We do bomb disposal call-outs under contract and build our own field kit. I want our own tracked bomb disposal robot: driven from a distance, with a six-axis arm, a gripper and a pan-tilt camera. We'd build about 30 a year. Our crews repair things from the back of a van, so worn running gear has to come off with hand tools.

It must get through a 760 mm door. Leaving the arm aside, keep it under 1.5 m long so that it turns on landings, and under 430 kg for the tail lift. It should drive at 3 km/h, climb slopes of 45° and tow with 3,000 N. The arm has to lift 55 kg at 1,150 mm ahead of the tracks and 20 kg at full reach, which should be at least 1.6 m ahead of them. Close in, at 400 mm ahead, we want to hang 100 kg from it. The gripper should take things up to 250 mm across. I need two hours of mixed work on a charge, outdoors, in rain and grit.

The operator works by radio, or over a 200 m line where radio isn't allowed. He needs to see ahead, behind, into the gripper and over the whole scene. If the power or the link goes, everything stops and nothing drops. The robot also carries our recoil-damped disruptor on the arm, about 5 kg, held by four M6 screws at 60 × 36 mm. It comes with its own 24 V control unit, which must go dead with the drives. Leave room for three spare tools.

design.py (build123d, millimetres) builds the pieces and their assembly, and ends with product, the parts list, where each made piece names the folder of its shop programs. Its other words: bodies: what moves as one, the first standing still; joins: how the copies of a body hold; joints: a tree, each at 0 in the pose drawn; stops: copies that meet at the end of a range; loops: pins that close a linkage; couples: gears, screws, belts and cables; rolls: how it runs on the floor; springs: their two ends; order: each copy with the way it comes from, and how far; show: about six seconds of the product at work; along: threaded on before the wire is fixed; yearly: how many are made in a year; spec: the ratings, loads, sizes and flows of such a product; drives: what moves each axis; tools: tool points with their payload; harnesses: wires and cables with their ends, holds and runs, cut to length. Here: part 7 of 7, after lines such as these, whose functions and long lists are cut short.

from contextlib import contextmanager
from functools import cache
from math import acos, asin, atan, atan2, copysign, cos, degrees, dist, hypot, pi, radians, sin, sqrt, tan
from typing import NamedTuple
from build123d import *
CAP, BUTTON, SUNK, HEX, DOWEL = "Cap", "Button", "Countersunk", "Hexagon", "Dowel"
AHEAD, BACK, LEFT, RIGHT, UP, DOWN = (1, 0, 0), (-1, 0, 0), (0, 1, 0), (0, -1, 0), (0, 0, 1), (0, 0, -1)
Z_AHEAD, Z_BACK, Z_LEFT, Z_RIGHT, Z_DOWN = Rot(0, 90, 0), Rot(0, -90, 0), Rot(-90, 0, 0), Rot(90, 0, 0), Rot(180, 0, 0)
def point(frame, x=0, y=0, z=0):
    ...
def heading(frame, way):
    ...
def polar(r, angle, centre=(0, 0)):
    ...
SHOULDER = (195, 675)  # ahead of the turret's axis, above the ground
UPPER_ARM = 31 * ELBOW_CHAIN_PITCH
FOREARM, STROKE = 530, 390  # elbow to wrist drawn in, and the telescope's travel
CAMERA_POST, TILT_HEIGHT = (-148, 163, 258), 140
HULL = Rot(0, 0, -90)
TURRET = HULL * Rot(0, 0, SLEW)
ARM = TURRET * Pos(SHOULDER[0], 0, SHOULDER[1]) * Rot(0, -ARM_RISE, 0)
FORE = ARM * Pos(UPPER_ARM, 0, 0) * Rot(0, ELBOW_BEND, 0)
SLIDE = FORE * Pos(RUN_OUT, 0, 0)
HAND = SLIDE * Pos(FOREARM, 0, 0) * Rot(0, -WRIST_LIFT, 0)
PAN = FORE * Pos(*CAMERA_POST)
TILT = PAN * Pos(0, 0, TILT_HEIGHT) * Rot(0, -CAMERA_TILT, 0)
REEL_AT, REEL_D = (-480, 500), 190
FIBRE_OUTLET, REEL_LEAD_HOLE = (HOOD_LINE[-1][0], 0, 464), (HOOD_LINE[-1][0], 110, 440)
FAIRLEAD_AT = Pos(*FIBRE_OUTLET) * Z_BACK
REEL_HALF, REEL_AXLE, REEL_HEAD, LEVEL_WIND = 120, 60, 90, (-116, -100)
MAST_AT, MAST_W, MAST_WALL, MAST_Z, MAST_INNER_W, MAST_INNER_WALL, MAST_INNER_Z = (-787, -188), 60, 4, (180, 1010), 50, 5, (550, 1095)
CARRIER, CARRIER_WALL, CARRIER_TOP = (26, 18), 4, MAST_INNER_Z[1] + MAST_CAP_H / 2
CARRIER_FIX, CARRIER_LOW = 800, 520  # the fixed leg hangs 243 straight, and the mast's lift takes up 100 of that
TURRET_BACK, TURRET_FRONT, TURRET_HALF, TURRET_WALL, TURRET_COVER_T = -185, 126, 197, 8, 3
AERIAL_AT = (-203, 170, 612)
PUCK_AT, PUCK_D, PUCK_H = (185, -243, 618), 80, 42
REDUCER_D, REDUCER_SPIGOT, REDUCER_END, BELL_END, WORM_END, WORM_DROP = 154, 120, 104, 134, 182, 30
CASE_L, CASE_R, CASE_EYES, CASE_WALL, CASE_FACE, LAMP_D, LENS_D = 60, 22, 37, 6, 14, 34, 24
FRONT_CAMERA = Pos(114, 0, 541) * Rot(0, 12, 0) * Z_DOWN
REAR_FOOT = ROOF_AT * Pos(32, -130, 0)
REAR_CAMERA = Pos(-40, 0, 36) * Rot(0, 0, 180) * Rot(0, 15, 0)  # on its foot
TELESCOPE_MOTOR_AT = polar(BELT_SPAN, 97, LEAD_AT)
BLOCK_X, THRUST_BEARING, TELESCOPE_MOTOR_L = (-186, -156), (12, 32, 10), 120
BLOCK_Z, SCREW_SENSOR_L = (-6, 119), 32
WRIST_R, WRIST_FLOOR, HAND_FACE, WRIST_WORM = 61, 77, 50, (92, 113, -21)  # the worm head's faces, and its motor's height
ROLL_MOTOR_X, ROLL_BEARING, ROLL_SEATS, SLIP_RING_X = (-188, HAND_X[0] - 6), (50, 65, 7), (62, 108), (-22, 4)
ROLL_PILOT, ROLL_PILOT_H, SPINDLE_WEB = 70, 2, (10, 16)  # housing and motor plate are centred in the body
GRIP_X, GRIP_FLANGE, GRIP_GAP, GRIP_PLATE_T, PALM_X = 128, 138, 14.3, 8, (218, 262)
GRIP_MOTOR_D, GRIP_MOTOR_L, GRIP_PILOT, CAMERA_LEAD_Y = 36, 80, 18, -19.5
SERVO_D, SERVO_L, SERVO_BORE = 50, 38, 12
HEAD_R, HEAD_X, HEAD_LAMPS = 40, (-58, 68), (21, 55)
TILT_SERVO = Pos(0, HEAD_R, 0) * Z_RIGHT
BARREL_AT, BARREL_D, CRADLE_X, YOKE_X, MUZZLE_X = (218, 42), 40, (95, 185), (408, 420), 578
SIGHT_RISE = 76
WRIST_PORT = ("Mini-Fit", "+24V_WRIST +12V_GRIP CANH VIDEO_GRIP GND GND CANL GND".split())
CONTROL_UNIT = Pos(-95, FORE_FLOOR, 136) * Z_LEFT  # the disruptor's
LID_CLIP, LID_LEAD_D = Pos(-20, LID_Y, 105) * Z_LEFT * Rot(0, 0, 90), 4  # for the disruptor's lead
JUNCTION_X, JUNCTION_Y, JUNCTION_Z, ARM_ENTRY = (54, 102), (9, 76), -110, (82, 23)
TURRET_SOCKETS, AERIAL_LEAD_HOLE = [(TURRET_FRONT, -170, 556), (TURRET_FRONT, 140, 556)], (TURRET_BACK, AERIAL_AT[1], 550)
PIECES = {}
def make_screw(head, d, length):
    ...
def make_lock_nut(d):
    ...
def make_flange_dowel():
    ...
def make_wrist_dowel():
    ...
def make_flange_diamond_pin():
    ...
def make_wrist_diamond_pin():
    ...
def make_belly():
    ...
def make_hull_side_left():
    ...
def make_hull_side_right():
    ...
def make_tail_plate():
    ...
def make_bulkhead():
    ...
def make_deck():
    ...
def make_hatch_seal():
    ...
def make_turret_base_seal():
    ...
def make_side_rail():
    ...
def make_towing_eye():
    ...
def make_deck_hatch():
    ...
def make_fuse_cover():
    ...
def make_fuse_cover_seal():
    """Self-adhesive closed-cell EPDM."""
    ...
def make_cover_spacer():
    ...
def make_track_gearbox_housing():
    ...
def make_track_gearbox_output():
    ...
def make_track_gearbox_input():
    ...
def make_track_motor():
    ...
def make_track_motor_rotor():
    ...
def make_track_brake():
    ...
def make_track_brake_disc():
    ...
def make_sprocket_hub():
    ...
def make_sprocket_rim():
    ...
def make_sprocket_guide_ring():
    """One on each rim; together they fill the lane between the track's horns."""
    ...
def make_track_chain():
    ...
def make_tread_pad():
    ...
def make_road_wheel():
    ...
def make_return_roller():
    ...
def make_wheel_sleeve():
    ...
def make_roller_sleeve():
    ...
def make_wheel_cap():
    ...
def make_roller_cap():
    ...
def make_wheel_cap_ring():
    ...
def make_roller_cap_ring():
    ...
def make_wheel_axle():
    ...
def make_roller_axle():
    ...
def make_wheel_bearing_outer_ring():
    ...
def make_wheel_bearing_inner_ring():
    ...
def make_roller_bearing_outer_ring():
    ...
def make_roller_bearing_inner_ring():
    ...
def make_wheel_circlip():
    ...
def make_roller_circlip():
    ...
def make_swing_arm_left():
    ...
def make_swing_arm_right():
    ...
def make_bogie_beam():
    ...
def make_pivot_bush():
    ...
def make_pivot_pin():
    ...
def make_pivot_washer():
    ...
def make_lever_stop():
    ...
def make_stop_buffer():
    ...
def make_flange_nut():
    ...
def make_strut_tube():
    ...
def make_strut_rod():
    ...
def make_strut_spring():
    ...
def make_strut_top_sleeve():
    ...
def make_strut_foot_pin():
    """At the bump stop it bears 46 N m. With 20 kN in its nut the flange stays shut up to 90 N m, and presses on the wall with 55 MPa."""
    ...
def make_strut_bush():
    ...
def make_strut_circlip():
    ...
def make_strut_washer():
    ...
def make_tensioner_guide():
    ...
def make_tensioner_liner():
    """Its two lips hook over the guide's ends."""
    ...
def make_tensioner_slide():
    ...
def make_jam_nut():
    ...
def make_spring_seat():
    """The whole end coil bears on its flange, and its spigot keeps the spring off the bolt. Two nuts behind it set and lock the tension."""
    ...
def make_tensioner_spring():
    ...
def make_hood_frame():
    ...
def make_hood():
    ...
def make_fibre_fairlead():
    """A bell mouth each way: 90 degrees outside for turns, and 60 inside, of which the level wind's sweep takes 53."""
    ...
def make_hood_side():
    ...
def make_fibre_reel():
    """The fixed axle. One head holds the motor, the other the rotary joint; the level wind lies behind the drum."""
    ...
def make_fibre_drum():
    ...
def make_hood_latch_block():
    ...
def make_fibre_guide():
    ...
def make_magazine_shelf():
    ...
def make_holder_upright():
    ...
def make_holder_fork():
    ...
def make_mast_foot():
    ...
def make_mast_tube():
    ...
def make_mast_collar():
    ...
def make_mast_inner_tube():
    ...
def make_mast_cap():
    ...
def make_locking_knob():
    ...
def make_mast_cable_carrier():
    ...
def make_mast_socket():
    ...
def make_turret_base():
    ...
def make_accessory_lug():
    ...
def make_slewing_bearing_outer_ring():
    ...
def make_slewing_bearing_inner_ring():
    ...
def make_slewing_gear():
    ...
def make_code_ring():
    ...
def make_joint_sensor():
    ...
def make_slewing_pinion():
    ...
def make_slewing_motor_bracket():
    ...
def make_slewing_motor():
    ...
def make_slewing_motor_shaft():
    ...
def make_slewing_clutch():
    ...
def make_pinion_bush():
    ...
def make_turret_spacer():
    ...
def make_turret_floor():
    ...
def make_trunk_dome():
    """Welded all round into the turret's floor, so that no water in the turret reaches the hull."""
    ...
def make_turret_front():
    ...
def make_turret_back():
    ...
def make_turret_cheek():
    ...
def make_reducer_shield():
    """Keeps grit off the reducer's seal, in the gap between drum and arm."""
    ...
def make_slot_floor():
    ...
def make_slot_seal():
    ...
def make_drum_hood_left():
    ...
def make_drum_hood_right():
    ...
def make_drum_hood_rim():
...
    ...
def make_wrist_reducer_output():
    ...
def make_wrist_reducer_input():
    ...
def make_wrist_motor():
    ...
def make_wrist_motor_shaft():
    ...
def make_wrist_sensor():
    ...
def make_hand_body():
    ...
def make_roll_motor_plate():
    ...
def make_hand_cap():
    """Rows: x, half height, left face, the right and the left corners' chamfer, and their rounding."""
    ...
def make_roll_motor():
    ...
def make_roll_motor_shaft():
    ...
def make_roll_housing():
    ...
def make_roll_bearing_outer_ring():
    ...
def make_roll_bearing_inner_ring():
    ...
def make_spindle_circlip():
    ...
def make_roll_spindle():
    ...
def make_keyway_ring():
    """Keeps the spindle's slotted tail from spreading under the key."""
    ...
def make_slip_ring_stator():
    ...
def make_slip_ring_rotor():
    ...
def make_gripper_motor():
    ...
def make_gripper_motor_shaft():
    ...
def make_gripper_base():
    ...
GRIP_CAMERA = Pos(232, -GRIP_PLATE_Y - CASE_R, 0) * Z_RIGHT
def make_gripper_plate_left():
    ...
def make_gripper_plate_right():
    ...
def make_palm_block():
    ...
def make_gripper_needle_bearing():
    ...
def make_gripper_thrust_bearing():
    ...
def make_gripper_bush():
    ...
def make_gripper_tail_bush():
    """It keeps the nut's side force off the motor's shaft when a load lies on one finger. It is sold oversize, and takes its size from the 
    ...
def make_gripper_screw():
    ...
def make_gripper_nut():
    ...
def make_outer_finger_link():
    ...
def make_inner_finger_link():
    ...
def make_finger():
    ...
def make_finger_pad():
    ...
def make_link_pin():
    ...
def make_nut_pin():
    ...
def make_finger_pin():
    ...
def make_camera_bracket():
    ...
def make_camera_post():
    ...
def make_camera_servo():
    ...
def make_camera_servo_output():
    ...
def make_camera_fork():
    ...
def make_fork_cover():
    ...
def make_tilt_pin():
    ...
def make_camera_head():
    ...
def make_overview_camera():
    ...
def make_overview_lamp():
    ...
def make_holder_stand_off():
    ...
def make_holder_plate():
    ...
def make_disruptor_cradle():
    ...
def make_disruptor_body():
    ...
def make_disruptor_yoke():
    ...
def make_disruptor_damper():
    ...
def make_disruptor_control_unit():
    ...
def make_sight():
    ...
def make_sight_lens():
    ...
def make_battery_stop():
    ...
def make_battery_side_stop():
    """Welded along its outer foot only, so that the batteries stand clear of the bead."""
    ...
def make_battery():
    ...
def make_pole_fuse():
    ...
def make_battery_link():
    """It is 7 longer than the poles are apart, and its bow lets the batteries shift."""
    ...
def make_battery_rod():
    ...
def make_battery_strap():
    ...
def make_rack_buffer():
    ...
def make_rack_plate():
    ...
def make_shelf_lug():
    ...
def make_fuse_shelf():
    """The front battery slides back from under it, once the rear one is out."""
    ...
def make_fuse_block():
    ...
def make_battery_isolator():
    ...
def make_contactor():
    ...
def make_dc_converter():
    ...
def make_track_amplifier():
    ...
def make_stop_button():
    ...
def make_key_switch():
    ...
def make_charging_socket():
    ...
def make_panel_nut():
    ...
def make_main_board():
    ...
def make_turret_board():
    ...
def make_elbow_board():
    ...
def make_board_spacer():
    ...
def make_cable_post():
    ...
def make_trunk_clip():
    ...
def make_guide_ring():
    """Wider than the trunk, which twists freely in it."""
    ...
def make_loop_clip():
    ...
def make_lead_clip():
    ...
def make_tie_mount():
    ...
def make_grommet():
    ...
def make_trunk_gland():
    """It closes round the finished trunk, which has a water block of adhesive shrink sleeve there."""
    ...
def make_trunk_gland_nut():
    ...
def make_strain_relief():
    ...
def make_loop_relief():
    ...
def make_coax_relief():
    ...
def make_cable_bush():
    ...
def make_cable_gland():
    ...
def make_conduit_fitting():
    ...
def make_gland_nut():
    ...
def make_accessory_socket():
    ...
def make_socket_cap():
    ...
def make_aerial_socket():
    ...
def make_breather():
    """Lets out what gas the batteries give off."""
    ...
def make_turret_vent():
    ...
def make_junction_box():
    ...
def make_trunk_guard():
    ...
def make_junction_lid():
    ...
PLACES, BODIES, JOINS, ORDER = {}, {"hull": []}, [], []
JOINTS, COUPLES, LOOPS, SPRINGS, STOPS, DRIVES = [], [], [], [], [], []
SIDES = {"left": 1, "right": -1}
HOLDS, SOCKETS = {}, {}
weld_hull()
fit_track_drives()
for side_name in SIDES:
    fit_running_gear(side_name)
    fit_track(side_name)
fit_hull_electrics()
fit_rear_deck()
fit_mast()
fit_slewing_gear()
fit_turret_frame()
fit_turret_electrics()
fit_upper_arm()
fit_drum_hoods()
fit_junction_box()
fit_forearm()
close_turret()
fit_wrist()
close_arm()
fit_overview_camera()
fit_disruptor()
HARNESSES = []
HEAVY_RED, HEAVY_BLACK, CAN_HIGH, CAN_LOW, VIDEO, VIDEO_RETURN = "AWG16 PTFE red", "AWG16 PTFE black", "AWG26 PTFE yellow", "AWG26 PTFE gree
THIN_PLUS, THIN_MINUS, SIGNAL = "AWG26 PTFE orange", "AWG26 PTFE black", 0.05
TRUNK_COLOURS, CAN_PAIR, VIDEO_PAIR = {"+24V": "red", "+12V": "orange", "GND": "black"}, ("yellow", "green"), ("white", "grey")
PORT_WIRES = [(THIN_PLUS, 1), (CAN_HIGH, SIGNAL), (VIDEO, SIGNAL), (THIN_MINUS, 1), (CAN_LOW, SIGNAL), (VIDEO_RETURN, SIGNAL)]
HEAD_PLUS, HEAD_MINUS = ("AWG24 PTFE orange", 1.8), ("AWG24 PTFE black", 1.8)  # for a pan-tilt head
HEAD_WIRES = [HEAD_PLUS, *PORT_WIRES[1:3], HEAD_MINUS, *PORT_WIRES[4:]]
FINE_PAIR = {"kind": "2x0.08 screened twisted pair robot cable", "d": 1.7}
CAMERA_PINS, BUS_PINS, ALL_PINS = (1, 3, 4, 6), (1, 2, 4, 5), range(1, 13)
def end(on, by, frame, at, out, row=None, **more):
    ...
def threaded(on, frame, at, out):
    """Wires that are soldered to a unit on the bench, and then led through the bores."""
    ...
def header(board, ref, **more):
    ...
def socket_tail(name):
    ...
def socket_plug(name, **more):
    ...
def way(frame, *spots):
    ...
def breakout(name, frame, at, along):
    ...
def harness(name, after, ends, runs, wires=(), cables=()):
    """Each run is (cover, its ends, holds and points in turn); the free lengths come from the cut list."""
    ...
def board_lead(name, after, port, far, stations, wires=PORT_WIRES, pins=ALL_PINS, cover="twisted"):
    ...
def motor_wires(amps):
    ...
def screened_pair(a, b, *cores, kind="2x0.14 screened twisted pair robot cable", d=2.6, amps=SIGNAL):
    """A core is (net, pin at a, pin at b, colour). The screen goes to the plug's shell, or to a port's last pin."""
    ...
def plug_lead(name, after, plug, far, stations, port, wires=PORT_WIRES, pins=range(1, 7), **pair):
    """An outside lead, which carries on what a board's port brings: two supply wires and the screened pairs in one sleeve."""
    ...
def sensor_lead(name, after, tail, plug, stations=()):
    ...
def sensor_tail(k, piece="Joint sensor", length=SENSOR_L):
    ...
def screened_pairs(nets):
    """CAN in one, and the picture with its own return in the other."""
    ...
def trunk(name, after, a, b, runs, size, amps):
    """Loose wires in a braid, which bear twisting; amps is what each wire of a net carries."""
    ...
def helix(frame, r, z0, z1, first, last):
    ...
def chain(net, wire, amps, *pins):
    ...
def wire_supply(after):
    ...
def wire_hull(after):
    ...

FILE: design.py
def wire_rear_deck():
    """Hood and mast are each unplugged at the tail before they come off."""
    (x, z), mast = REEL_AT, HULL * Pos(*MAST_AT)
    plug_lead("Reel lead", "@hood", socket_plug("reel", exit=UP), end("Fibre reel-1", "lead", HULL, (x - REEL_HEAD / 2, 150, z), BACK),
              [*way(HULL, (-775, 110, 380), (-750, 110, 435)), "hood bush"], header("Main", "J8"))
    fibre = {"a": end("Fibre reel-1", "lead", HULL, (x + LEVEL_WIND[0], *FIBRE_OUTLET[1:]), BACK), "b": {"by": "open", "at": point(HULL * FAIRLEAD_AT, z=30), "out": heading(HULL, AHEAD)}}
    harness("Fibre", "Fibre reel-1", fibre, [(None, "a", "b")], cables=[{"kind": "fibre", "d": 3, "from": "a", "to": "b"}])  # its plug is threaded through the fairlead, and goes on to the operator
    middle = -(MAST_W + CARRIER[0]) / 2
    loop = [polar(28.5, -angle, (-28.5, CARRIER_LOW + 37.5)) for angle in range(0, 181, 30)]
    carrier = [(middle, y, z) for y, z in ((0, CARRIER_FIX + 15), (0, CARRIER_LOW + 90), *loop, (-57, CARRIER_LOW + 90), (-57, CARRIER_FIX), (-57, CARRIER_TOP - 30), (-48, CARRIER_TOP - 9), (-28, CARRIER_TOP))]
    plug_lead("Mast lead", "@mast", socket_plug("mast", exit=UP), end("Mast socket-1", "lead", PLACES["Mast socket"][0], (0, -11, 13), RIGHT),
              [*way(HULL, (-780, -30, 380), (-795, -130, 430)), "mast low", "mast middle", "mast high", *way(mast, (-18, 36, CARRIER_FIX + 55), (middle + 4, 8, CARRIER_FIX + 60), *carrier)], header("Main", "J10"), HEAD_WIRES, **FINE_PAIR)


def wire_turret(after):
    """Two loose turns under the slewing ring open and close as the turret turns."""
    HOLDS["hull post"]["after"] = after
    trunk("Turret trunk", "Turret board-1", header("Main", "J3", after=after), header("Turret", "J1"),
          [("braid", "a", "hull post", *helix(HULL, 48, 215, 400, 0, 720), "trunk gland", *way(TURRET, (-25, 0, 540), (-70, 48, 535), (-92, 110, 520)), "b")], "AWG16", {"+24V": 8.4, "+12V": 8, "GND": 8.3})
    board_lead("Radio lead", "Turret board-1", header("Turret", "J7"), end("Radio-1", "Micro-Fit 2x3", TURRET, (TURRET_BACK, 71, 496), AHEAD, UP), way(TURRET, (-140, 95, 500), (-110, 160, 500)),
               [("AWG20 PTFE orange", 2.1), *PORT_WIRES[1:3], ("AWG20 PTFE black", 2.1), *PORT_WIRES[4:]])
    board_lead("Turret socket lead", SOCKETS["turret"][0], header("Turret", "J8"), socket_tail("turret"), way(TURRET, (-60, 180, 540)), pins=BUS_PINS)
    behind = (-CASE_FACE - 7, 0, 0)
    plug_lead("Driving camera lead", "Turret board-1", header("Turret", "J5", fitted_in_place=True), end("Camera module-1", "lead", TURRET * FRONT_CAMERA, behind, BACK),
              [*way(TURRET, (-43, 150, 525), (-50, 48, 554), (-20, 6, 560)), "recess gland"], header("Turret", "J5"), pins=CAMERA_PINS)
    rear = TURRET * REAR_FOOT * REAR_CAMERA
    plug_lead("Reversing camera lead", "@right drum hood", header("Turret", "J6", fitted_in_place=True), end("Camera module-2", "lead", rear, behind, BACK),
              [*way(TURRET, (-70, 150, 535), (-110, 50, 552), (-105, -65, 555), (-20, -82, 680)), "roof gland", *way(TURRET, (-15, -95, 795)), *way(rear, (-85, 0, 0))], header("Turret", "J6"), pins=CAMERA_PINS)
    y, z = (BELL_END + WORM_END) / 2, SHOULDER[1] - WORM_DROP
    board_lead("Shoulder motor lead", "Elbow motor-1", header("Turret", "J3"), end("Shoulder motor-1", "lead", TURRET, (-57, -y, z), BACK), way(TURRET, (-35, 90, 505), (-65, 0, 500), (-85, -90, 530), (-90, -145, 620)), motor_wires(17))
    board_lead("Elbow motor lead", "Elbow motor-1", header("Turret", "J4"), end("Elbow motor-1", "lead", TURRET, (-37, y, z), BACK), way(TURRET, (-65, 156, 610)), motor_wires(11))
    for k, (name, side, d) in enumerate((("Shoulder", -1, 74), ("Elbow", 1, 66)), 2):
        sensor_lead(name, "Elbow motor-1", sensor_tail(k), end(f"{name} motor-1", "JST GH 4", TURRET, (45, side * (y - d / 2), z), (0, -side, 0), AHEAD))
    video, data = (end("Radio-1", "SMA", TURRET, (TURRET_BACK, 71, z), AHEAD, fitted_in_place=True, keyed="by its label") for z in (520, 543))
    socket = TURRET * Pos(*TURRET_SOCKETS[0])
    for name, after, a, b, stations in (
            ("Data aerial lead", "Coax relief-1", end("Data aerial-1", "lead", TURRET * Pos(*AERIAL_AT), (0, 0, -14), DOWN), data, ["aerial bush", *way(TURRET, (-130, 140, 548), (-128, 88, 544))]),
            ("Video lead", "Aerial socket-1", end("Aerial socket-1", "lead", socket, (-8, 0, 0), BACK), video, way(TURRET, (-60, -150, 500), (-118, -55, 515), (-122, 50, 520))),
            ("Video aerial lead", "@right turret cover", end("Video aerial-1", "lead", TURRET * Pos(*PUCK_AT), (0, 0, -6), DOWN), end("Aerial socket-1", "BNC", socket, (7, 0, 0), AHEAD), way(TURRET, (187, -238, 550), (200, -195, 540)))):
        harness(name, after, {"a": a, "b": b}, [(None, "a", *stations, "b")], cables=[{"kind": "coax", "d": 2.5, "from": "a", "to": "b", "amps": 0.1}])


def wire_arm():
    after = SOCKETS["disruptor"][0]
    trunk("Arm trunk", after, header("Turret", "J2"), header("Elbow", "J1", fitted_in_place=True),
          [("braid", "a", *way(TURRET, (-90, 90, 620)), "conduit foot"),
           ("conduit 20", "conduit foot", *way(TURRET, (-100, 70, 850), (-10, 65, 910), (110, 62, 890), (220, 60, 850), (355, 58, 775), (397, 57, 707)), "conduit end"),
           ("braid", "conduit end", *way(ARM, (74, 50, -97), (74, 32, -101), (*ARM_ENTRY, -86), (*ARM_ENTRY, -36), (110, 23, -3)), "arm 1", "arm 2", "arm 3",
            *way(ARM, (UPPER_ARM - 128, -23, 0), (UPPER_ARM - 110, -24, 0), (UPPER_ARM - 92, -25, 0), (UPPER_ARM - 35, -30, 0), (UPPER_ARM, -5, 0)), *way(FORE, (0, 36, -4), (0, 60, 25)), "elbow", *way(FORE, (2, 68, 78), (6, 102, 98), (8, 108, 128)), "b")],
          "AWG18", {"+24V": 5, "+12V": 4, "GND": 4.8})
    board_lead("Telescope motor lead", "@telescope", header("Elbow", "J3"), end("Telescope motor-1", "lead", FORE * Pos(BLOCK_X[1] + TELESCOPE_MOTOR_L, *TELESCOPE_MOTOR_AT), (0, 18, 4), AHEAD), [], motor_wires(9), cover=None)
    sensor_lead("Telescope", "@telescope", sensor_tail(1, "Lead screw sensor", SCREW_SENSOR_L), end("Telescope motor-1", "JST GH 4", FORE * Pos(BLOCK_X[1], *TELESCOPE_MOTOR_AT), (20, 0, 26), UP, AHEAD),
                [*way(FORE, (-178, 75, -32), (-198, 58, 0)), "behind the block", *way(FORE, (-205, 58, 120), (-165, 78, 138))])
    for name, ref, wires, pins in (("overview", "J4", HEAD_WIRES, ALL_PINS), ("sight", "J5", PORT_WIRES, CAMERA_PINS), ("tool", "J6", PORT_WIRES, BUS_PINS)):
        board_lead(f"{name.title()} socket lead", after, header("Elbow", ref), socket_tail(name), [], wires, pins)
    unit, barrel = FORE * CONTROL_UNIT, FORE * Pos(0, *BARREL_AT)
    board_lead("Control unit lead", after, header("Elbow", "J7"), end("Disruptor control unit-1", "Micro-Fit 2x3", unit, (22, 0, 26), UP, AHEAD), [], pins=BUS_PINS)
    for name, step_, a, b, first, stations in (  # on the socket's pins 7 and 8, which are dead in every other socket
            ("Disruptor socket lead", after, end("Disruptor control unit-1", "Micro-Fit 2x1", unit, (-10, 0, 26), UP, AHEAD), socket_tail("disruptor"), 1, way(FORE, (-70, 110, 128), (40, 100, 118))),
            ("Disruptor lead", "@disruptor", socket_plug("disruptor"), end("Disruptor body-1", "lead", barrel, (20, 0, 0), BACK), 7,
             [*way(FORE, (165, 90, 195), (100, 135, 205), (0, 145, 170)), "lid clip", *way(FORE, (-40, 175, 50), (-20, 215, 42))])):
        pair = screened_pair("a", "b", ("DISRUPTOR_A", first, 1, "brown"), ("DISRUPTOR_B", first + 1, 2, "blue"), kind="2x0.34 screened twisted pair cable", d=LID_LEAD_D, amps=1)
        harness(name, step_, {"a": a, "b": b}, [(None, "a", *stations, "b")], cables=[pair])
    plug_lead("Sight lead", "@disruptor", socket_plug("sight"), end("Sight-1", "lead", barrel, (15, 0, SIGHT_RISE), BACK), way(FORE, (140, 105, 200), (60, 160, 200), (-20, 205, 145)),
              header("Elbow", "J5"), pins=CAMERA_PINS)
    servos = {"pan": PAN, "tilt": TILT * TILT_SERVO}
    for name, at in servos.items():
        breakout(f"in {name}", at, (0, 0, 8), UP)
    breakout("in head", TILT, (22, -5, 0), AHEAD)
    harness("Overview lead", "@overview camera",  # the pairs' jackets are stripped back to the last breakout
            {"plug": socket_plug("overview"), **{name: threaded(f"Camera servo-{k}", at, (-SERVO_BORE / 2, 0, 30), (1, 0, -1)) for k, (name, at) in enumerate(servos.items(), 1)},
             "camera": end("Overview camera-1", "solder", TILT, (HEAD_X[1] - 26, -5, -4), BACK, pitch=1.6),
             **{name: end(f"Overview lamp-{k}", "solder", TILT, (HEAD_X[1] - 21, side * 14, 50), (-1, 0, -1), pitch=1.6) for k, (name, side) in enumerate(SIDES.items(), 1)}},
            [("sleeve", "plug", *way(FORE, (160, 128, 175), (100, 160, 185), (-20, 165, 150), (-120, 163, 132)), *way(PAN, (0, 0, -100)), "in pan"), (None, "in pan", "pan"),
             (None, "in pan", *way(PAN, (0, 1, 36), (0, 14, 42), (0, 45, 42), (0, 52, 55), (0, 52, 130), (0, 42, TILT_HEIGHT)), "in tilt"), (None, "in tilt", "tilt"),
             (None, "in tilt", *way(TILT, (0, 2, 0), (8, -6, 0)), "in head"), (None, "in head", "camera"), *[(None, "in head", *way(TILT, (36, side * 6, 15)), name) for name, side in SIDES.items()]],
            [*chain("+12V_OVER", *HEAD_PLUS, "plug.1", "pan.1", "tilt.1", "camera.1", "left.1", "right.1"), *chain("GND", *HEAD_MINUS, "plug.4", "pan.2", "tilt.2", "camera.2", "left.2", "right.2")],
            [screened_pair(a, b, *zip(nets, pins, (3, 4), colours), **FINE_PAIR) for a, b, nets, pins, colours in (
                ("plug", "pan", ("CANH", "CANL"), (2, 5), CAN_PAIR), ("pan", "tilt", ("CANH", "CANL"), (3, 4), CAN_PAIR), ("plug", "camera", ("VIDEO_OVER", "GND"), (3, 6), VIDEO_PAIR))])


def wire_hand():
    """A rolling loop follows the telescope; the wrist is crossed through its reducer, and the roll over the slip ring.

    The wrist is unplugged under its cover. The gripper is unplugged at its motor, whose lead is coiled so that it follows it out of the spindle.
    The camera's supply and picture each have a return of their own, apart from the motors'.
    """
    wrist, camera, nets = SLIDE * Pos(FOREARM, 0, 0), HAND * GRIP_CAMERA, WRIST_PORT[1]
    wires = [("AWG20 PTFE red", 5), (THIN_PLUS, 0.7), (CAN_HIGH, SIGNAL), (VIDEO, SIGNAL), ("AWG20 PTFE black", 5), (THIN_MINUS, 0.7), (CAN_LOW, SIGNAL), (VIDEO_RETURN, SIGNAL)]
    motor_pins, camera_pins, parting = (1, 5, 3, 7), (2, 6, 4, 8), (-56, 120, 9)

    def cores(pins, *ends, by_pin=()):
        return [wire for k, pin in enumerate(pins, 1) for wire in chain(nets[pin - 1], *wires[pin - 1], *[f"{name}.{pin if name in by_pin else k}" for name in ends])]

    harness("Wrist trunk", "@wrist",
            {"a": header("Elbow", "J2", fitted_in_place=True), "b": end("Wrist block-1", "Micro-Fit 2x4", wrist, parting, BACK, UP, mates="Hand leads.plug")},
            [("braid", "a", *way(FORE, (46, 104, 132), (42, 120, 144)), "loop clip", *way(FORE, (-110, 121, 140), (-165, 121, 70), (-110, 120, 0)), "plug bush", *way(SLIDE, (150, 119, -6), (360, 120, 8)), "b")],
            cores((1, 2, 5, 6), "a", "b", by_pin="ab"), screened_pairs(nets))
    breakout("in wrist", wrist, (-20, 122, 3), AHEAD)
    breakout("in hand", HAND, (0, 42, 0), RIGHT)
    harness("Hand leads", "Wrist sensor-1",
            {"plug": end("Wrist block-1", "Micro-Fit 2x4", wrist, parting, AHEAD, UP, mates="Wrist trunk.b", fitted_in_place=True),
             "pitch": threaded("Wrist motor-1", wrist, (8, WRIST_WORM[1], 32), (-1, 1, -1)), "roll": threaded("Roll motor-1", HAND, (ROLL_MOTOR_X[1], 29, 0), AHEAD),
             "ring": threaded("Slip ring stator-1", HAND, (-4, 21, 0), LEFT)},
            [(None, "plug", "in wrist"), (None, "in wrist", "pitch"), ("twisted", "in wrist", *way(wrist, (-4, 120, 0), (0, 105, 0)), "in hand"), (None, "in hand", "ring"),
             (None, "in hand", *way(HAND, (-15, 28, 0), (-62, 29, 0)), "roll")],
            [*cores(motor_pins, "plug", "pitch", "roll", "ring", by_pin=("plug", "ring")), *cores(camera_pins, "plug", "ring", by_pin=("plug", "ring"))])
    sensor_lead("Wrist", "Wrist sensor-1", end("Wrist sensor-1", "lead", wrist, (25, WRIST_WORM[1] + 2, 0), (2, 1, 0)), end("Wrist motor-1", "JST GH 4", wrist, (10, WRIST_WORM[1], -38), LEFT, AHEAD))
    back = GRIP_X - GRIP_MOTOR_L
    harness("Gripper tail", "@gripper base",
            {"a": threaded("Slip ring rotor-1", HAND, (SLIP_RING_X[1], -15, 0), AHEAD), "b": end("Gripper motor-1", "Micro-Fit 2x4", HAND, (back, 4, 0), BACK, UP, fitted_in_place=True, after="Gripper motor-1")},
            [(None, "a", point(HAND, SPINDLE_WEB[1], -15), *helix(HAND * Z_AHEAD, 15, 21, 26, -45, 360), "b")], cores(range(1, 9), "a", "b", by_pin="ab"))
    harness("Gripper camera lead", "@right gripper plate",
            {"a": end("Gripper motor-1", "lead", HAND, (back, -13, 0), (-1, -1, 0), after="Gripper motor-1"),
             "b": end("Camera module-3", "JST GH 4", camera, (-CASE_FACE - 7, 0, 0), BACK, LEFT, fitted_in_place=True, after="Camera module-3")},
            [("twisted", "a", *way(HAND, (back + 4, CAMERA_LEAD_Y, 0), (136, CAMERA_LEAD_Y, 0), (152, -32, 0)), *way(camera, (-68, 0, 0)), "b")], cores(camera_pins, "a", "b"))


wire_supply("@fuse shelf")
wire_hull("Battery rod-2")
wire_rear_deck()
wire_turret("Battery rod-2")
wire_arm()
wire_hand()


if __name__ == "__main__":
    assembly = Compound(children=[
        PLACES["Belly"][0] * make_belly(),  # Belly-1
        PLACES["Hull side left"][0] * make_hull_side_left(),  # Hull side left-1
        PLACES["Hull side right"][0] * make_hull_side_right(),  # Hull side right-1
        *[place * make_battery_stop() for place in PLACES["Battery stop"]],  # Battery stop
        *[place * make_battery_side_stop() for place in PLACES["Battery side stop"]],  # Battery side stop
        *[place * make_shelf_lug() for place in PLACES["Shelf lug"]],  # Shelf lug
        *[place * make_bulkhead() for place in PLACES["Bulkhead"]],  # Bulkhead
        PLACES["Tail plate"][0] * make_tail_plate(),  # Tail plate-1
        PLACES["Deck"][0] * make_deck(),  # Deck-1
        *[place * make_side_rail() for place in PLACES["Side rail"]],  # Side rail
        PLACES["Towing eye"][0] * make_towing_eye(),  # Towing eye-1
        *[place * make_track_gearbox_housing() for place in PLACES["Track gearbox housing"]],  # Track gearbox housing
        *[place * make_track_gearbox_output() for place in PLACES["Track gearbox output"]],  # Track gearbox output
        *[place * make_track_gearbox_input() for place in PLACES["Track gearbox input"]],  # Track gearbox input
        *[place * make_screw(CAP, 8, 25) for place in PLACES["Cap screw M8x25"]],  # Cap screw M8x25
        *[place * make_sprocket_hub() for place in PLACES["Sprocket hub"]],  # Sprocket hub
        *[place * make_sprocket_rim() for place in PLACES["Sprocket rim"]],  # Sprocket rim
        *[place * make_screw(SUNK, 6, 20) for place in PLACES["Countersunk screw M6x20"]],  # Countersunk screw M6x20
        *[place * make_sprocket_guide_ring() for place in PLACES["Sprocket guide ring"]],  # Sprocket guide ring
        *[place * make_screw(SUNK, 6, 35) for place in PLACES["Countersunk screw M6x35"]],  # Countersunk screw M6x35
        *[place * make_screw(CAP, 6, 20) for place in PLACES["Cap screw M6x20"]],  # Cap screw M6x20
        *[place * make_screw(BUTTON, 8, 12) for place in PLACES["Button screw M8x12"]],  # Button screw M8x12
        *[place * make_track_motor() for place in PLACES["Track motor"]],  # Track motor
        *[place * make_track_motor_rotor() for place in PLACES["Track motor rotor"]],  # Track motor rotor
        *[place * make_screw(CAP, 6, 90) for place in PLACES["Cap screw M6x90"]],  # Cap screw M6x90
        *[place * make_track_brake() for place in PLACES["Track brake"]],  # Track brake
        *[place * make_track_brake_disc() for place in PLACES["Track brake disc"]],  # Track brake disc
        *[place * make_screw(CAP, 5, 50) for place in PLACES["Cap screw M5x50"]],  # Cap screw M5x50
        *[place * make_strut_foot_pin() for place in PLACES["Strut foot pin"]],  # Strut foot pin
        *[place * make_flange_nut() for place in PLACES["Flange nut"]],  # Flange nut
        *[place * make_lever_stop() for place in PLACES["Lever stop"]],  # Lever stop
        *[place * make_stop_buffer() for place in PLACES["Stop buffer"]],  # Stop buffer
        *[place * make_pivot_pin() for place in PLACES["Pivot pin"]],  # Pivot pin
        *[place * make_screw(SUNK, 8, 20) for place in PLACES["Countersunk screw M8x20"]],  # Countersunk screw M8x20
        *[place * make_swing_arm_left() for place in PLACES["Swing arm left"]],  # Swing arm left
        *[place * make_pivot_bush() for place in PLACES["Pivot bush"]],  # Pivot bush
        *[place * make_wheel_axle() for place in PLACES["Wheel axle"]],  # Wheel axle
        *[place * make_screw(SUNK, 10, 30) for place in PLACES["Countersunk screw M10x30"]],  # Countersunk screw M10x30
        *[place * make_pivot_washer() for place in PLACES["Pivot washer"]],  # Pivot washer
        *[place * make_bogie_beam() for place in PLACES["Bogie beam"]],  # Bogie beam
        *[place * make_strut_top_sleeve() for place in PLACES["Strut top sleeve"]],  # Strut top sleeve
        *[place * make_strut_tube() for place in PLACES["Strut tube"]],  # Strut tube
        *[place * make_strut_bush() for place in PLACES["Strut bush"]],  # Strut bush
        *[place * make_strut_spring() for place in PLACES["Strut spring"]],  # Strut spring
        *[place * make_strut_rod() for place in PLACES["Strut rod"]],  # Strut rod
        *[place * make_screw(BUTTON, 8, 30) for place in PLACES["Button screw M8x30"]],  # Button screw M8x30
        *[place * make_strut_washer() for place in PLACES["Strut washer"]],  # Strut washer
        *[place * make_strut_circlip() for place in PLACES["Strut circlip"]],  # Strut circlip
        *[place * make_tensioner_slide() for place in PLACES["Tensioner slide"]],  # Tensioner slide
        *[place * make_jam_nut() for place in PLACES["Jam nut"]],  # Jam nut
        *[place * make_screw(HEX, 10, 120) for place in PLACES["Hexagon screw M10x120"]],  # Hexagon screw M10x120
        *[place * make_spring_seat() for place in PLACES["Spring seat"]],  # Spring seat
        *[place * make_tensioner_spring() for place in PLACES["Tensioner spring"]],  # Tensioner spring
        *[place * make_tensioner_guide() for place in PLACES["Tensioner guide"]],  # Tensioner guide
        *[place * make_tensioner_liner() for place in PLACES["Tensioner liner"]],  # Tensioner liner
        *[place * make_screw(CAP, 6, 40) for place in PLACES["Cap screw M6x40"]],  # Cap screw M6x40
        *[place * make_roller_axle() for place in PLACES["Roller axle"]],  # Roller axle
        *[place * make_wheel_sleeve() for place in PLACES["Wheel sleeve"]],  # Wheel sleeve
        *[place * make_wheel_bearing_outer_ring() for place in PLACES["Wheel bearing outer ring"]],  # Wheel bearing outer ring
        *[place * make_wheel_bearing_inner_ring() for place in PLACES["Wheel bearing inner ring"]],  # Wheel bearing inner ring
        *[place * make_road_wheel() for place in PLACES["Road wheel"]],  # Road wheel
        *[place * make_screw(SUNK, 4, 10) for place in PLACES["Countersunk screw M4x10"]],  # Countersunk screw M4x10

        *[place * make_wheel_circlip() for place in PLACES["Wheel circlip"]],  # Wheel circlip
        *[place * make_wheel_cap() for place in PLACES["Wheel cap"]],  # Wheel cap
        *[place * make_wheel_cap_ring() for place in PLACES["Wheel cap ring"]],  # Wheel cap ring
        *[place * make_roller_sleeve() for place in PLACES["Roller sleeve"]],  # Roller sleeve
        *[place * make_roller_bearing_outer_ring() for place in PLACES["Roller bearing outer ring"]],  # Roller bearing outer ring
        *[place * make_roller_bearing_inner_ring() for place in PLACES["Roller bearing inner ring"]],  # Roller bearing inner ring
        *[place * make_return_roller() for place in PLACES["Return roller"]],  # Return roller
        *[place * make_roller_circlip() for place in PLACES["Roller circlip"]],  # Roller circlip
        *[place * make_roller_cap() for place in PLACES["Roller cap"]],  # Roller cap
        *[place * make_roller_cap_ring() for place in PLACES["Roller cap ring"]],  # Roller cap ring
        *[place * make_track_chain() for place in PLACES["Track chain"]],  # Track chain
        *[place * make_tread_pad() for place in PLACES["Tread pad"]],  # Tread pad
        *[place * make_swing_arm_right() for place in PLACES["Swing arm right"]],  # Swing arm right
        *[place * make_track_amplifier() for place in PLACES["Track amplifier"]],  # Track amplifier
        *[place * make_screw(CAP, 5, 12) for place in PLACES["Cap screw M5x12"]],  # Cap screw M5x12
        PLACES["Stop button"][0] * make_stop_button(),  # Stop button-1
        *[place * make_panel_nut() for place in PLACES["Panel nut"]],  # Panel nut
        PLACES["Key switch"][0] * make_key_switch(),  # Key switch-1
        PLACES["Charging socket"][0] * make_charging_socket(),  # Charging socket-1
        PLACES["Breather"][0] * make_breather(),  # Breather-1
        *[place * make_accessory_socket() for place in PLACES["Accessory socket"]],  # Accessory socket
        *[place * make_tie_mount() for place in PLACES["Tie mount"]],  # Tie mount
        PLACES["Rack plate"][0] * make_rack_plate(),  # Rack plate-1
        *[place * make_rack_buffer() for place in PLACES["Rack buffer"]],  # Rack buffer
        *[place * make_screw(BUTTON, 6, 12) for place in PLACES["Button screw M6x12"]],  # Button screw M6x12
        *[place * make_contactor() for place in PLACES["Contactor"]],  # Contactor
        *[place * make_screw(CAP, 4, 10) for place in PLACES["Cap screw M4x10"]],  # Cap screw M4x10
        PLACES["DC converter"][0] * make_dc_converter(),  # DC converter-1
        *[place * make_board_spacer() for place in PLACES["Board spacer"]],  # Board spacer
        PLACES["Main board"][0] * make_main_board(),  # Main board-1
        *[place * make_screw(CAP, 3, 10) for place in PLACES["Cap screw M3x10"]],  # Cap screw M3x10
        *[place * make_cable_post() for place in PLACES["Cable post"]],  # Cable post
        PLACES["Trunk clip"][0] * make_trunk_clip(),  # Trunk clip-1
        *[place * make_screw(BUTTON, 5, 8) for place in PLACES["Button screw M5x8"]],  # Button screw M5x8
        *[place * make_battery() for place in PLACES["Battery"]],  # Battery
        PLACES["Pole fuse"][0] * make_pole_fuse(),  # Pole fuse-1
        PLACES["Battery link"][0] * make_battery_link(),  # Battery link-1
        *[place * make_screw(HEX, 8, 12) for place in PLACES["Hexagon screw M8x12"]],  # Hexagon screw M8x12
        PLACES["Battery strap"][0] * make_battery_strap(),  # Battery strap-1
        *[place * make_battery_rod() for place in PLACES["Battery rod"]],  # Battery rod
        *[place * make_lock_nut(8) for place in PLACES["Lock nut M8"]],  # Lock nut M8
        PLACES["Fuse shelf"][0] * make_fuse_shelf(),  # Fuse shelf-1
        *[place * make_fuse_block() for place in PLACES["Fuse block"]],  # Fuse block
        PLACES["Battery isolator"][0] * make_battery_isolator(),  # Battery isolator-1
        *[place * make_screw(CAP, 4, 30) for place in PLACES["Cap screw M4x30"]],  # Cap screw M4x30
        *[place * make_screw(CAP, 4, 12) for place in PLACES["Cap screw M4x12"]],  # Cap screw M4x12
        PLACES["Hatch seal"][0] * make_hatch_seal(),  # Hatch seal-1
        PLACES["Deck hatch"][0] * make_deck_hatch(),  # Deck hatch-1
        *[place * make_screw(BUTTON, 5, 12) for place in PLACES["Button screw M5x12"]],  # Button screw M5x12
        PLACES["Hood frame"][0] * make_hood_frame(),  # Hood frame-1
        PLACES["Hood"][0] * make_hood(),  # Hood-1
        *[place * make_hood_side() for place in PLACES["Hood side"]],  # Hood side
        PLACES["Hood latch block"][0] * make_hood_latch_block(),  # Hood latch block-1
        PLACES["Fibre guide"][0] * make_fibre_guide(),  # Fibre guide-1
        PLACES["Magazine shelf"][0] * make_magazine_shelf(),  # Magazine shelf-1
        *[place * make_holder_upright() for place in PLACES["Holder upright"]],  # Holder upright
        *[place * make_holder_fork() for place in PLACES["Holder fork"]],  # Holder fork
        *[place * make_screw(BUTTON, 6, 20) for place in PLACES["Button screw M6x20"]],  # Button screw M6x20
        *[place * make_lock_nut(6) for place in PLACES["Lock nut M6"]],  # Lock nut M6
        PLACES["Fibre fairlead"][0] * make_fibre_fairlead(),  # Fibre fairlead-1
        *[place * make_locking_knob() for place in PLACES["Locking knob"]],  # Locking knob
        PLACES["Strain relief"][0] * make_strain_relief(),  # Strain relief-1
        PLACES["Fibre reel"][0] * make_fibre_reel(),  # Fibre reel-1
        PLACES["Fibre drum"][0] * make_fibre_drum(),  # Fibre drum-1
        *[place * make_screw(HEX, 6, 16) for place in PLACES["Hexagon screw M6x16"]],  # Hexagon screw M6x16
        PLACES["Fuse cover seal"][0] * make_fuse_cover_seal(),  # Fuse cover seal-1
        *[place * make_cover_spacer() for place in PLACES["Cover spacer"]],  # Cover spacer
        PLACES["Fuse cover"][0] * make_fuse_cover(),  # Fuse cover-1
        *[place * make_screw(BUTTON, 5, 16) for place in PLACES["Button screw M5x16"]],  # Button screw M5x16
        PLACES["Mast tube"][0] * make_mast_tube(),  # Mast tube-1
        PLACES["Mast collar"][0] * make_mast_collar(),  # Mast collar-1
        PLACES["Mast foot"][0] * make_mast_foot(),  # Mast foot-1
        PLACES["Mast inner tube"][0] * make_mast_inner_tube(),  # Mast inner tube-1
        *[place * make_screw(BUTTON, 5, 10) for place in PLACES["Button screw M5x10"]],  # Button screw M5x10
        PLACES["Mast cap"][0] * make_mast_cap(),  # Mast cap-1
        PLACES["Mast cable carrier"][0] * make_mast_cable_carrier(),  # Mast cable carrier-1
        *[place * make_screw(BUTTON, 4, 8) for place in PLACES["Button screw M4x8"]],  # Button screw M4x8
        PLACES["Mast socket"][0] * make_mast_socket(),  # Mast socket-1
        *[place * make_screw(CAP, 3, 25) for place in PLACES["Cap screw M3x25"]],  # Cap screw M3x25
        *[place * make_screw(CAP, 8, 20) for place in PLACES["Cap screw M8x20"]],  # Cap screw M8x20
        PLACES["Turret base seal"][0] * make_turret_base_seal(),  # Turret base seal-1
        PLACES["Turret base"][0] * make_turret_base(),  # Turret base-1
        PLACES["Pinion bush"][0] * make_pinion_bush(),  # Pinion bush-1
        PLACES["Slewing bearing outer ring"][0] * make_slewing_bearing_outer_ring(),  # Slewing bearing outer ring-1
        PLACES["Slewing bearing inner ring"][0] * make_slewing_bearing_inner_ring(),  # Slewing bearing inner ring-1
        *[place * make_screw(CAP, 10, 40) for place in PLACES["Cap screw M10x40"]],  # Cap screw M10x40
        PLACES["Slewing gear"][0] * make_slewing_gear(),  # Slewing gear-1
        PLACES["Code ring"][0] * make_code_ring(),  # Code ring-1
        PLACES["Slewing motor bracket"][0] * make_slewing_motor_bracket(),  # Slewing motor bracket-1
        *[place * make_flange_dowel() for place in PLACES["Flange dowel"]],  # Flange dowel
        *[place * make_flange_diamond_pin() for place in PLACES["Flange diamond pin"]],  # Flange diamond pin
        *[place * make_joint_sensor() for place in PLACES["Joint sensor"]],  # Joint sensor
        *[place * make_gland_nut() for place in PLACES["Gland nut"]],  # Gland nut
        PLACES["Slewing motor"][0] * make_slewing_motor(),  # Slewing motor-1
        PLACES["Slewing motor shaft"][0] * make_slewing_motor_shaft(),  # Slewing motor shaft-1
        *[place * make_screw(CAP, 6, 16) for place in PLACES["Cap screw M6x16"]],  # Cap screw M6x16
        PLACES["Slewing clutch"][0] * make_slewing_clutch(),  # Slewing clutch-1
        PLACES["Slewing pinion"][0] * make_slewing_pinion(),  # Slewing pinion-1
        *[place * make_screw(CAP, 6, 80) for place in PLACES["Cap screw M6x80"]],  # Cap screw M6x80
        *[place * make_accessory_lug() for place in PLACES["Accessory lug"]],  # Accessory lug
        *[place * make_screw(CAP, 6, 25) for place in PLACES["Cap screw M6x25"]],  # Cap screw M6x25
        *[place * make_screw(HEX, 8, 30) for place in PLACES["Hexagon screw M8x30"]],  # Hexagon screw M8x30
        PLACES["Turret floor"][0] * make_turret_floor(),  # Turret floor-1
        PLACES["Turret spacer"][0] * make_turret_spacer(),  # Turret spacer-1
        PLACES["Trunk dome"][0] * make_trunk_dome(),  # Trunk dome-1
        *[place * make_turret_cheek() for place in PLACES["Turret cheek"]],  # Turret cheek
        PLACES["Turret front"][0] * make_turret_front(),  # Turret front-1
        PLACES["Turret back"][0] * make_turret_back(),  # Turret back-1
        PLACES["Trunk gland"][0] * make_trunk_gland(),  # Trunk gland-1
        PLACES["Trunk gland nut"][0] * make_trunk_gland_nut(),  # Trunk gland nut-1
        PLACES["Radio"][0] * make_radio(),  # Radio-1
        *[place * make_screw(CAP, 5, 16) for place in PLACES["Cap screw M5x16"]],  # Cap screw M5x16
        PLACES["Radio cover"][0] * make_radio_cover(),  # Radio cover-1
        *[place * make_radio_cover_end() for place in PLACES["Radio cover end"]],  # Radio cover end
        *[place * make_screw(BUTTON, 4, 10) for place in PLACES["Button screw M4x10"]],  # Button screw M4x10
        *[place * make_screw(CAP, 10, 35) for place in PLACES["Cap screw M10x35"]],  # Cap screw M10x35
        PLACES["Aerial foot"][0] * make_aerial_foot(),  # Aerial foot-1
        PLACES["Data aerial"][0] * make_data_aerial(),  # Data aerial-1
        PLACES["Camera recess"][0] * make_camera_recess(),  # Camera recess-1
        *[place * make_cable_gland() for place in PLACES["Cable gland"]],  # Cable gland
        *[place * make_camera_case() for place in PLACES["Camera case"]],  # Camera case
        *[place * make_lamp_optic() for place in PLACES["Lamp optic"]],  # Lamp optic
        *[place * make_camera_module() for place in PLACES["Camera module"]],  # Camera module
        *[place * make_screw(CAP, 3, 12) for place in PLACES["Cap screw M3x12"]],  # Cap screw M3x12
        *[place * make_camera_lid() for place in PLACES["Camera lid"]],  # Camera lid
        *[place * make_screw(BUTTON, 3, 8) for place in PLACES["Button screw M3x8"]],  # Button screw M3x8
        *[place * make_grommet() for place in PLACES["Grommet"]],  # Grommet
        *[place * make_screw(SUNK, 4, 14) for place in PLACES["Countersunk screw M4x14"]],  # Countersunk screw M4x14
        PLACES["Turret board"][0] * make_turret_board(),  # Turret board-1
        PLACES["Aerial socket"][0] * make_aerial_socket(),  # Aerial socket-1
        *[place * make_socket_cap() for place in PLACES["Socket cap"]],  # Socket cap
        PLACES["Coax relief"][0] * make_coax_relief(),  # Coax relief-1
        PLACES["Slot floor"][0] * make_slot_floor(),  # Slot floor-1
        PLACES["Slot seal"][0] * make_slot_seal(),  # Slot seal-1
        *[place * make_reducer_shield() for place in PLACES["Reducer shield"]],  # Reducer shield
        PLACES["Upper arm left"][0] * make_upper_arm_left(),  # Upper arm left-1
        PLACES["Upper arm right"][0] * make_upper_arm_right(),  # Upper arm right-1
        PLACES["Elbow bush"][0] * make_elbow_bush(),  # Elbow bush-1
        *[place * make_elbow_sprocket() for place in PLACES["Elbow sprocket"]],  # Elbow sprocket
        *[place * make_arm_bearing_outer_ring() for place in PLACES["Arm bearing outer ring"]],  # Arm bearing outer ring
        *[place * make_arm_bearing_inner_ring() for place in PLACES["Arm bearing inner ring"]],  # Arm bearing inner ring
        PLACES["Elbow chain"][0] * make_elbow_chain(),  # Elbow chain-1
        PLACES["Elbow collar"][0] * make_elbow_collar(),  # Elbow collar-1
        *[place * make_screw(SUNK, 4, 16) for place in PLACES["Countersunk screw M4x16"]],  # Countersunk screw M4x16
        PLACES["Elbow seal"][0] * make_elbow_seal(),  # Elbow seal-1
        *[place * make_arm_buffer() for place in PLACES["Arm buffer"]],  # Arm buffer
        PLACES["Guide ring"][0] * make_guide_ring(),  # Guide ring-1
        *[place * make_arm_reducer_housing() for place in PLACES["Arm reducer housing"]],  # Arm reducer housing
        *[place * make_arm_reducer_output() for place in PLACES["Arm reducer output"]],  # Arm reducer output
        *[place * make_arm_reducer_input() for place in PLACES["Arm reducer input"]],  # Arm reducer input
        *[place * make_screw(CAP, 10, 55) for place in PLACES["Cap screw M10x55"]],  # Cap screw M10x55
        *[place * make_clutch_bell() for place in PLACES["Clutch bell"]],  # Clutch bell
        *[place * make_screw(CAP, 8, 70) for place in PLACES["Cap screw M8x70"]],  # Cap screw M8x70
        *[place * make_arm_clutch() for place in PLACES["Arm clutch"]],  # Arm clutch
        PLACES["Shoulder motor"][0] * make_shoulder_motor(),  # Shoulder motor-1
        PLACES["Shoulder motor shaft"][0] * make_shoulder_motor_shaft(),  # Shoulder motor shaft-1
        *[place * make_screw(CAP, 6, 60) for place in PLACES["Cap screw M6x60"]],  # Cap screw M6x60
        PLACES["Elbow motor"][0] * make_elbow_motor(),  # Elbow motor-1
        PLACES["Elbow motor shaft"][0] * make_elbow_motor_shaft(),  # Elbow motor shaft-1
        PLACES["Drum hood left"][0] * make_drum_hood_left(),  # Drum hood left-1
        *[place * make_drum_hood_rim() for place in PLACES["Drum hood rim"]],  # Drum hood rim
        *[place * make_conduit_fitting() for place in PLACES["Conduit fitting"]],  # Conduit fitting
        PLACES["Drum hood right"][0] * make_drum_hood_right(),  # Drum hood right-1
        PLACES["Reversing camera foot"][0] * make_reversing_camera_foot(),  # Reversing camera foot-1
        *[place * make_threaded_insert() for place in PLACES["Threaded insert"]],  # Threaded insert
        PLACES["Trunk guard"][0] * make_trunk_guard(),  # Trunk guard-1
        PLACES["Junction box"][0] * make_junction_box(),  # Junction box-1
        PLACES["Junction lid"][0] * make_junction_lid(),  # Junction lid-1
        *[place * make_screw(CAP, 4, 50) for place in PLACES["Cap screw M4x50"]],  # Cap screw M4x50
        PLACES["Forearm housing"][0] * make_forearm_housing(),  # Forearm housing-1
        *[place * make_slide_pad() for place in PLACES["Slide pad"]],  # Slide pad
        *[place * make_screw(CAP, 10, 20) for place in PLACES["Cap screw M10x20"]],  # Cap screw M10x20
        PLACES["Elbow board"][0] * make_elbow_board(),  # Elbow board-1
        PLACES["Disruptor control unit"][0] * make_disruptor_control_unit(),  # Disruptor control unit-1
        *[place * make_screw(CAP, 4, 8) for place in PLACES["Cap screw M4x8"]],  # Cap screw M4x8
        PLACES["Loop clip"][0] * make_loop_clip(),  # Loop clip-1
        PLACES["Bearing block"][0] * make_bearing_block(),  # Bearing block-1
        *[place * make_thrust_bearing_outer_ring() for place in PLACES["Thrust bearing outer ring"]],  # Thrust bearing outer ring
        *[place * make_thrust_bearing_inner_ring() for place in PLACES["Thrust bearing inner ring"]],  # Thrust bearing inner ring
        PLACES["Bearing spacer"][0] * make_bearing_spacer(),  # Bearing spacer-1
        PLACES["Lead screw"][0] * make_lead_screw(),  # Lead screw-1
        PLACES["Lead screw sensor"][0] * make_lead_screw_sensor(),  # Lead screw sensor-1
        PLACES["Sensor nut"][0] * make_sensor_nut(),  # Sensor nut-1
        PLACES["Telescope motor"][0] * make_telescope_motor(),  # Telescope motor-1
        PLACES["Telescope motor shaft"][0] * make_telescope_motor_shaft(),  # Telescope motor shaft-1
        PLACES["Pulley key"][0] * make_pulley_key(),  # Pulley key-1
        PLACES["Slip pulley"][0] * make_slip_pulley(),  # Slip pulley-1
        PLACES["Screw pulley"][0] * make_screw_pulley(),  # Screw pulley-1
        PLACES["Pulley washer"][0] * make_pulley_washer(),  # Pulley washer-1
        PLACES["Telescope belt"][0] * make_telescope_belt(),  # Telescope belt-1
        PLACES["Telescope plug"][0] * make_telescope_plug(),  # Telescope plug-1
        *[place * make_rear_pad_shim() for place in PLACES["Rear pad shim"]],  # Rear pad shim
        *[place * make_rear_wear_pad() for place in PLACES["Rear wear pad"]],  # Rear wear pad
        PLACES["Lead nut"][0] * make_lead_nut(),  # Lead nut-1
        *[place * make_screw(CAP, 4, 20) for place in PLACES["Cap screw M4x20"]],  # Cap screw M4x20
        PLACES["Loop relief"][0] * make_loop_relief(),  # Loop relief-1
        PLACES["Lead screw stop"][0] * make_lead_screw_stop(),  # Lead screw stop-1
        PLACES["Telescope tube"][0] * make_telescope_tube(),  # Telescope tube-1
        *[place * make_screw(SUNK, 5, 12) for place in PLACES["Countersunk screw M5x12"]],  # Countersunk screw M5x12
        *[place * make_screw(SUNK, 5, 16) for place in PLACES["Countersunk screw M5x16"]],  # Countersunk screw M5x16
        *[place * make_front_pad_shim() for place in PLACES["Front pad shim"]],  # Front pad shim
        *[place * make_front_wear_pad() for place in PLACES["Front wear pad"]],  # Front wear pad
        PLACES["Wiper"][0] * make_wiper(),  # Wiper-1
        *[place * make_wiper_spacer() for place in PLACES["Wiper spacer"]],  # Wiper spacer
        PLACES["Wiper frame"][0] * make_wiper_frame(),  # Wiper frame-1
        *[place * make_screw(BUTTON, 4, 16) for place in PLACES["Button screw M4x16"]],  # Button screw M4x16
        *[place * make_screw(BUTTON, 4, 6) for place in PLACES["Button screw M4x6"]],  # Button screw M4x6
        *[place * make_accessory_stud() for place in PLACES["Accessory stud"]],  # Accessory stud
        PLACES["Turret cover left"][0] * make_turret_cover_left(),  # Turret cover left-1
        PLACES["Turret vent"][0] * make_turret_vent(),  # Turret vent-1
        PLACES["Turret cover right"][0] * make_turret_cover_right(),  # Turret cover right-1
        PLACES["Video aerial base"][0] * make_video_aerial_base(),  # Video aerial base-1
        PLACES["Video aerial"][0] * make_video_aerial(),  # Video aerial-1
        PLACES["Hand body"][0] * make_hand_body(),  # Hand body-1
        PLACES["Wrist dowel"][0] * make_wrist_dowel(),  # Wrist dowel-1
        *[place * make_wrist_diamond_pin() for place in PLACES["Wrist diamond pin"]],  # Wrist diamond pin
        PLACES["Roll housing"][0] * make_roll_housing(),  # Roll housing-1
        *[place * make_roll_bearing_outer_ring() for place in PLACES["Roll bearing outer ring"]],  # Roll bearing outer ring
        *[place * make_roll_bearing_inner_ring() for place in PLACES["Roll bearing inner ring"]],  # Roll bearing inner ring
        PLACES["Roll spindle"][0] * make_roll_spindle(),  # Roll spindle-1
        PLACES["Spindle circlip"][0] * make_spindle_circlip(),  # Spindle circlip-1
        PLACES["Slip ring stator"][0] * make_slip_ring_stator(),  # Slip ring stator-1
        PLACES["Slip ring rotor"][0] * make_slip_ring_rotor(),  # Slip ring rotor-1
        PLACES["Keyway ring"][0] * make_keyway_ring(),  # Keyway ring-1
        *[place * make_screw(CAP, 4, 60) for place in PLACES["Cap screw M4x60"]],  # Cap screw M4x60
        PLACES["Button screw M5x20"][0] * make_screw(BUTTON, 5, 20),  # Button screw M5x20-1
        PLACES["Roll motor plate"][0] * make_roll_motor_plate(),  # Roll motor plate-1
        PLACES["Cable bush"][0] * make_cable_bush(),  # Cable bush-1
        PLACES["Roll motor"][0] * make_roll_motor(),  # Roll motor-1
        PLACES["Roll motor shaft"][0] * make_roll_motor_shaft(),  # Roll motor shaft-1
        PLACES["Hand cap"][0] * make_hand_cap(),  # Hand cap-1
        PLACES["Gripper base"][0] * make_gripper_base(),  # Gripper base-1
        PLACES["Gripper tail bush"][0] * make_gripper_tail_bush(),  # Gripper tail bush-1
        PLACES["Gripper motor"][0] * make_gripper_motor(),  # Gripper motor-1
        PLACES["Gripper motor shaft"][0] * make_gripper_motor_shaft(),  # Gripper motor shaft-1
        *[place * make_screw(CAP, 3, 16) for place in PLACES["Cap screw M3x16"]],  # Cap screw M3x16
        PLACES["Gripper needle bearing"][0] * make_gripper_needle_bearing(),  # Gripper needle bearing-1
        PLACES["Gripper screw"][0] * make_gripper_screw(),  # Gripper screw-1
        PLACES["Gripper nut"][0] * make_gripper_nut(),  # Gripper nut-1
        *[place * make_nut_pin() for place in PLACES["Nut pin"]],  # Nut pin
        PLACES["Palm block"][0] * make_palm_block(),  # Palm block-1
        PLACES["Gripper bush"][0] * make_gripper_bush(),  # Gripper bush-1
        PLACES["Gripper thrust bearing"][0] * make_gripper_thrust_bearing(),  # Gripper thrust bearing-1
        PLACES["Gripper plate right"][0] * make_gripper_plate_right(),  # Gripper plate right-1

        *[place * make_screw(SUNK, 5, 20) for place in PLACES["Countersunk screw M5x20"]],  # Countersunk screw M5x20
        *[place * make_finger() for place in PLACES["Finger"]],  # Finger
        *[place * make_finger_pad() for place in PLACES["Finger pad"]],  # Finger pad
        *[place * make_inner_finger_link() for place in PLACES["Inner finger link"]],  # Inner finger link
        *[place * make_finger_pin() for place in PLACES["Finger pin"]],  # Finger pin
        *[place * make_outer_finger_link() for place in PLACES["Outer finger link"]],  # Outer finger link
        PLACES["Gripper plate left"][0] * make_gripper_plate_left(),  # Gripper plate left-1
        *[place * make_link_pin() for place in PLACES["Link pin"]],  # Link pin
        PLACES["Wrist block"][0] * make_wrist_block(),  # Wrist block-1
        PLACES["Wrist reducer housing"][0] * make_wrist_reducer_housing(),  # Wrist reducer housing-1
        PLACES["Wrist reducer output"][0] * make_wrist_reducer_output(),  # Wrist reducer output-1
        PLACES["Wrist reducer input"][0] * make_wrist_reducer_input(),  # Wrist reducer input-1
        *[place * make_screw(CAP, 4, 16) for place in PLACES["Cap screw M4x16"]],  # Cap screw M4x16
        PLACES["Wrist motor"][0] * make_wrist_motor(),  # Wrist motor-1
        PLACES["Wrist motor shaft"][0] * make_wrist_motor_shaft(),  # Wrist motor shaft-1
        PLACES["Wrist sensor"][0] * make_wrist_sensor(),  # Wrist sensor-1
        *[place * make_screw(SUNK, 3, 8) for place in PLACES["Countersunk screw M3x8"]],  # Countersunk screw M3x8
        PLACES["Wrist cover"][0] * make_wrist_cover(),  # Wrist cover-1
        PLACES["Forearm lid"][0] * make_forearm_lid(),  # Forearm lid-1
        PLACES["Lead clip"][0] * make_lead_clip(),  # Lead clip-1
        PLACES["Upper arm cover"][0] * make_upper_arm_cover(),  # Upper arm cover-1
        PLACES["Camera bracket"][0] * make_camera_bracket(),  # Camera bracket-1
        PLACES["Camera fork"][0] * make_camera_fork(),  # Camera fork-1
        *[place * make_camera_servo_output() for place in PLACES["Camera servo output"]],  # Camera servo output
        *[place * make_camera_servo() for place in PLACES["Camera servo"]],  # Camera servo
        *[place * make_screw(SUNK, 3, 16) for place in PLACES["Countersunk screw M3x16"]],  # Countersunk screw M3x16
        PLACES["Camera post"][0] * make_camera_post(),  # Camera post-1
        *[place * make_screw(CAP, 3, 35) for place in PLACES["Cap screw M3x35"]],  # Cap screw M3x35
        PLACES["Camera head"][0] * make_camera_head(),  # Camera head-1
        PLACES["Tilt pin"][0] * make_tilt_pin(),  # Tilt pin-1
        *[place * make_fork_cover() for place in PLACES["Fork cover"]],  # Fork cover
        PLACES["Overview camera"][0] * make_overview_camera(),  # Overview camera-1
        *[place * make_overview_lamp() for place in PLACES["Overview lamp"]],  # Overview lamp
        *[place * make_holder_stand_off() for place in PLACES["Holder stand off"]],  # Holder stand off
        PLACES["Holder plate"][0] * make_holder_plate(),  # Holder plate-1
        PLACES["Disruptor cradle"][0] * make_disruptor_cradle(),  # Disruptor cradle-1
        PLACES["Disruptor body"][0] * make_disruptor_body(),  # Disruptor body-1
        PLACES["Disruptor yoke"][0] * make_disruptor_yoke(),  # Disruptor yoke-1
        *[place * make_disruptor_damper() for place in PLACES["Disruptor damper"]],  # Disruptor damper
        PLACES["Sight"][0] * make_sight(),  # Sight-1
        PLACES["Sight lens"][0] * make_sight_lens(),  # Sight lens-1
        *[place * make_screw(CAP, 8, 40) for place in PLACES["Cap screw M8x40"]],  # Cap screw M8x40
    ])

product = {
    "name": "Tracked bomb disposal robot",
    "yearly": 30,
    "pieces": PIECES,
    "bodies": BODIES,
    "joins": JOINS,
    "joints": JOINTS,
    "couples": COUPLES,
    "loops": LOOPS,
    "springs": SPRINGS,
    "stops": STOPS,
    "drives": DRIVES,
    "order": ORDER,
    "harnesses": HARNESSES,
    "rolls": {"along": heading(HULL, AHEAD), "wheels": [["left track", "Sprocket rim-1"], ["right track", "Sprocket rim-3"]]},  # it runs on the tracks that these drive
    "tools": [{"on": "Palm block-1", "at": point(HAND, 410), "payload_kg": 20}],  # at full reach; 100 kg hang at 400 ahead of the tracks
    "spec": {"grams": 375000, "volts": 24, "loads": [{"on": "Towing eye-1", "newtons": 3000, "way": heading(HULL, AHEAD)}]},
    "show": [
        {"move": {"roll": 300, "fibre reel": 190, "shoulder": -35, "elbow": 25, "wrist": -10, "camera pan": 40}, "seconds": 1.3},
        {"move": {"turret": 25, "shoulder": 15, "elbow": -15, "wrist": -25, "wrist roll": 90, "jaws": 17, "camera pan": 0, "camera tilt": -50}, "seconds": 1.4},
        {"move": {"telescope": 195}, "seconds": 0.8},
        {"move": {"jaws": -6}, "seconds": 0.6},
        {"move": {"turret": -70, "shoulder": -45, "elbow": 0, "telescope": -70, "wrist": -45, "camera tilt": -40}, "seconds": 1.6},
        {"move": {"roll": 0, "fibre reel": 0, "wrist roll": 0}, "seconds": 1},
    ],
}
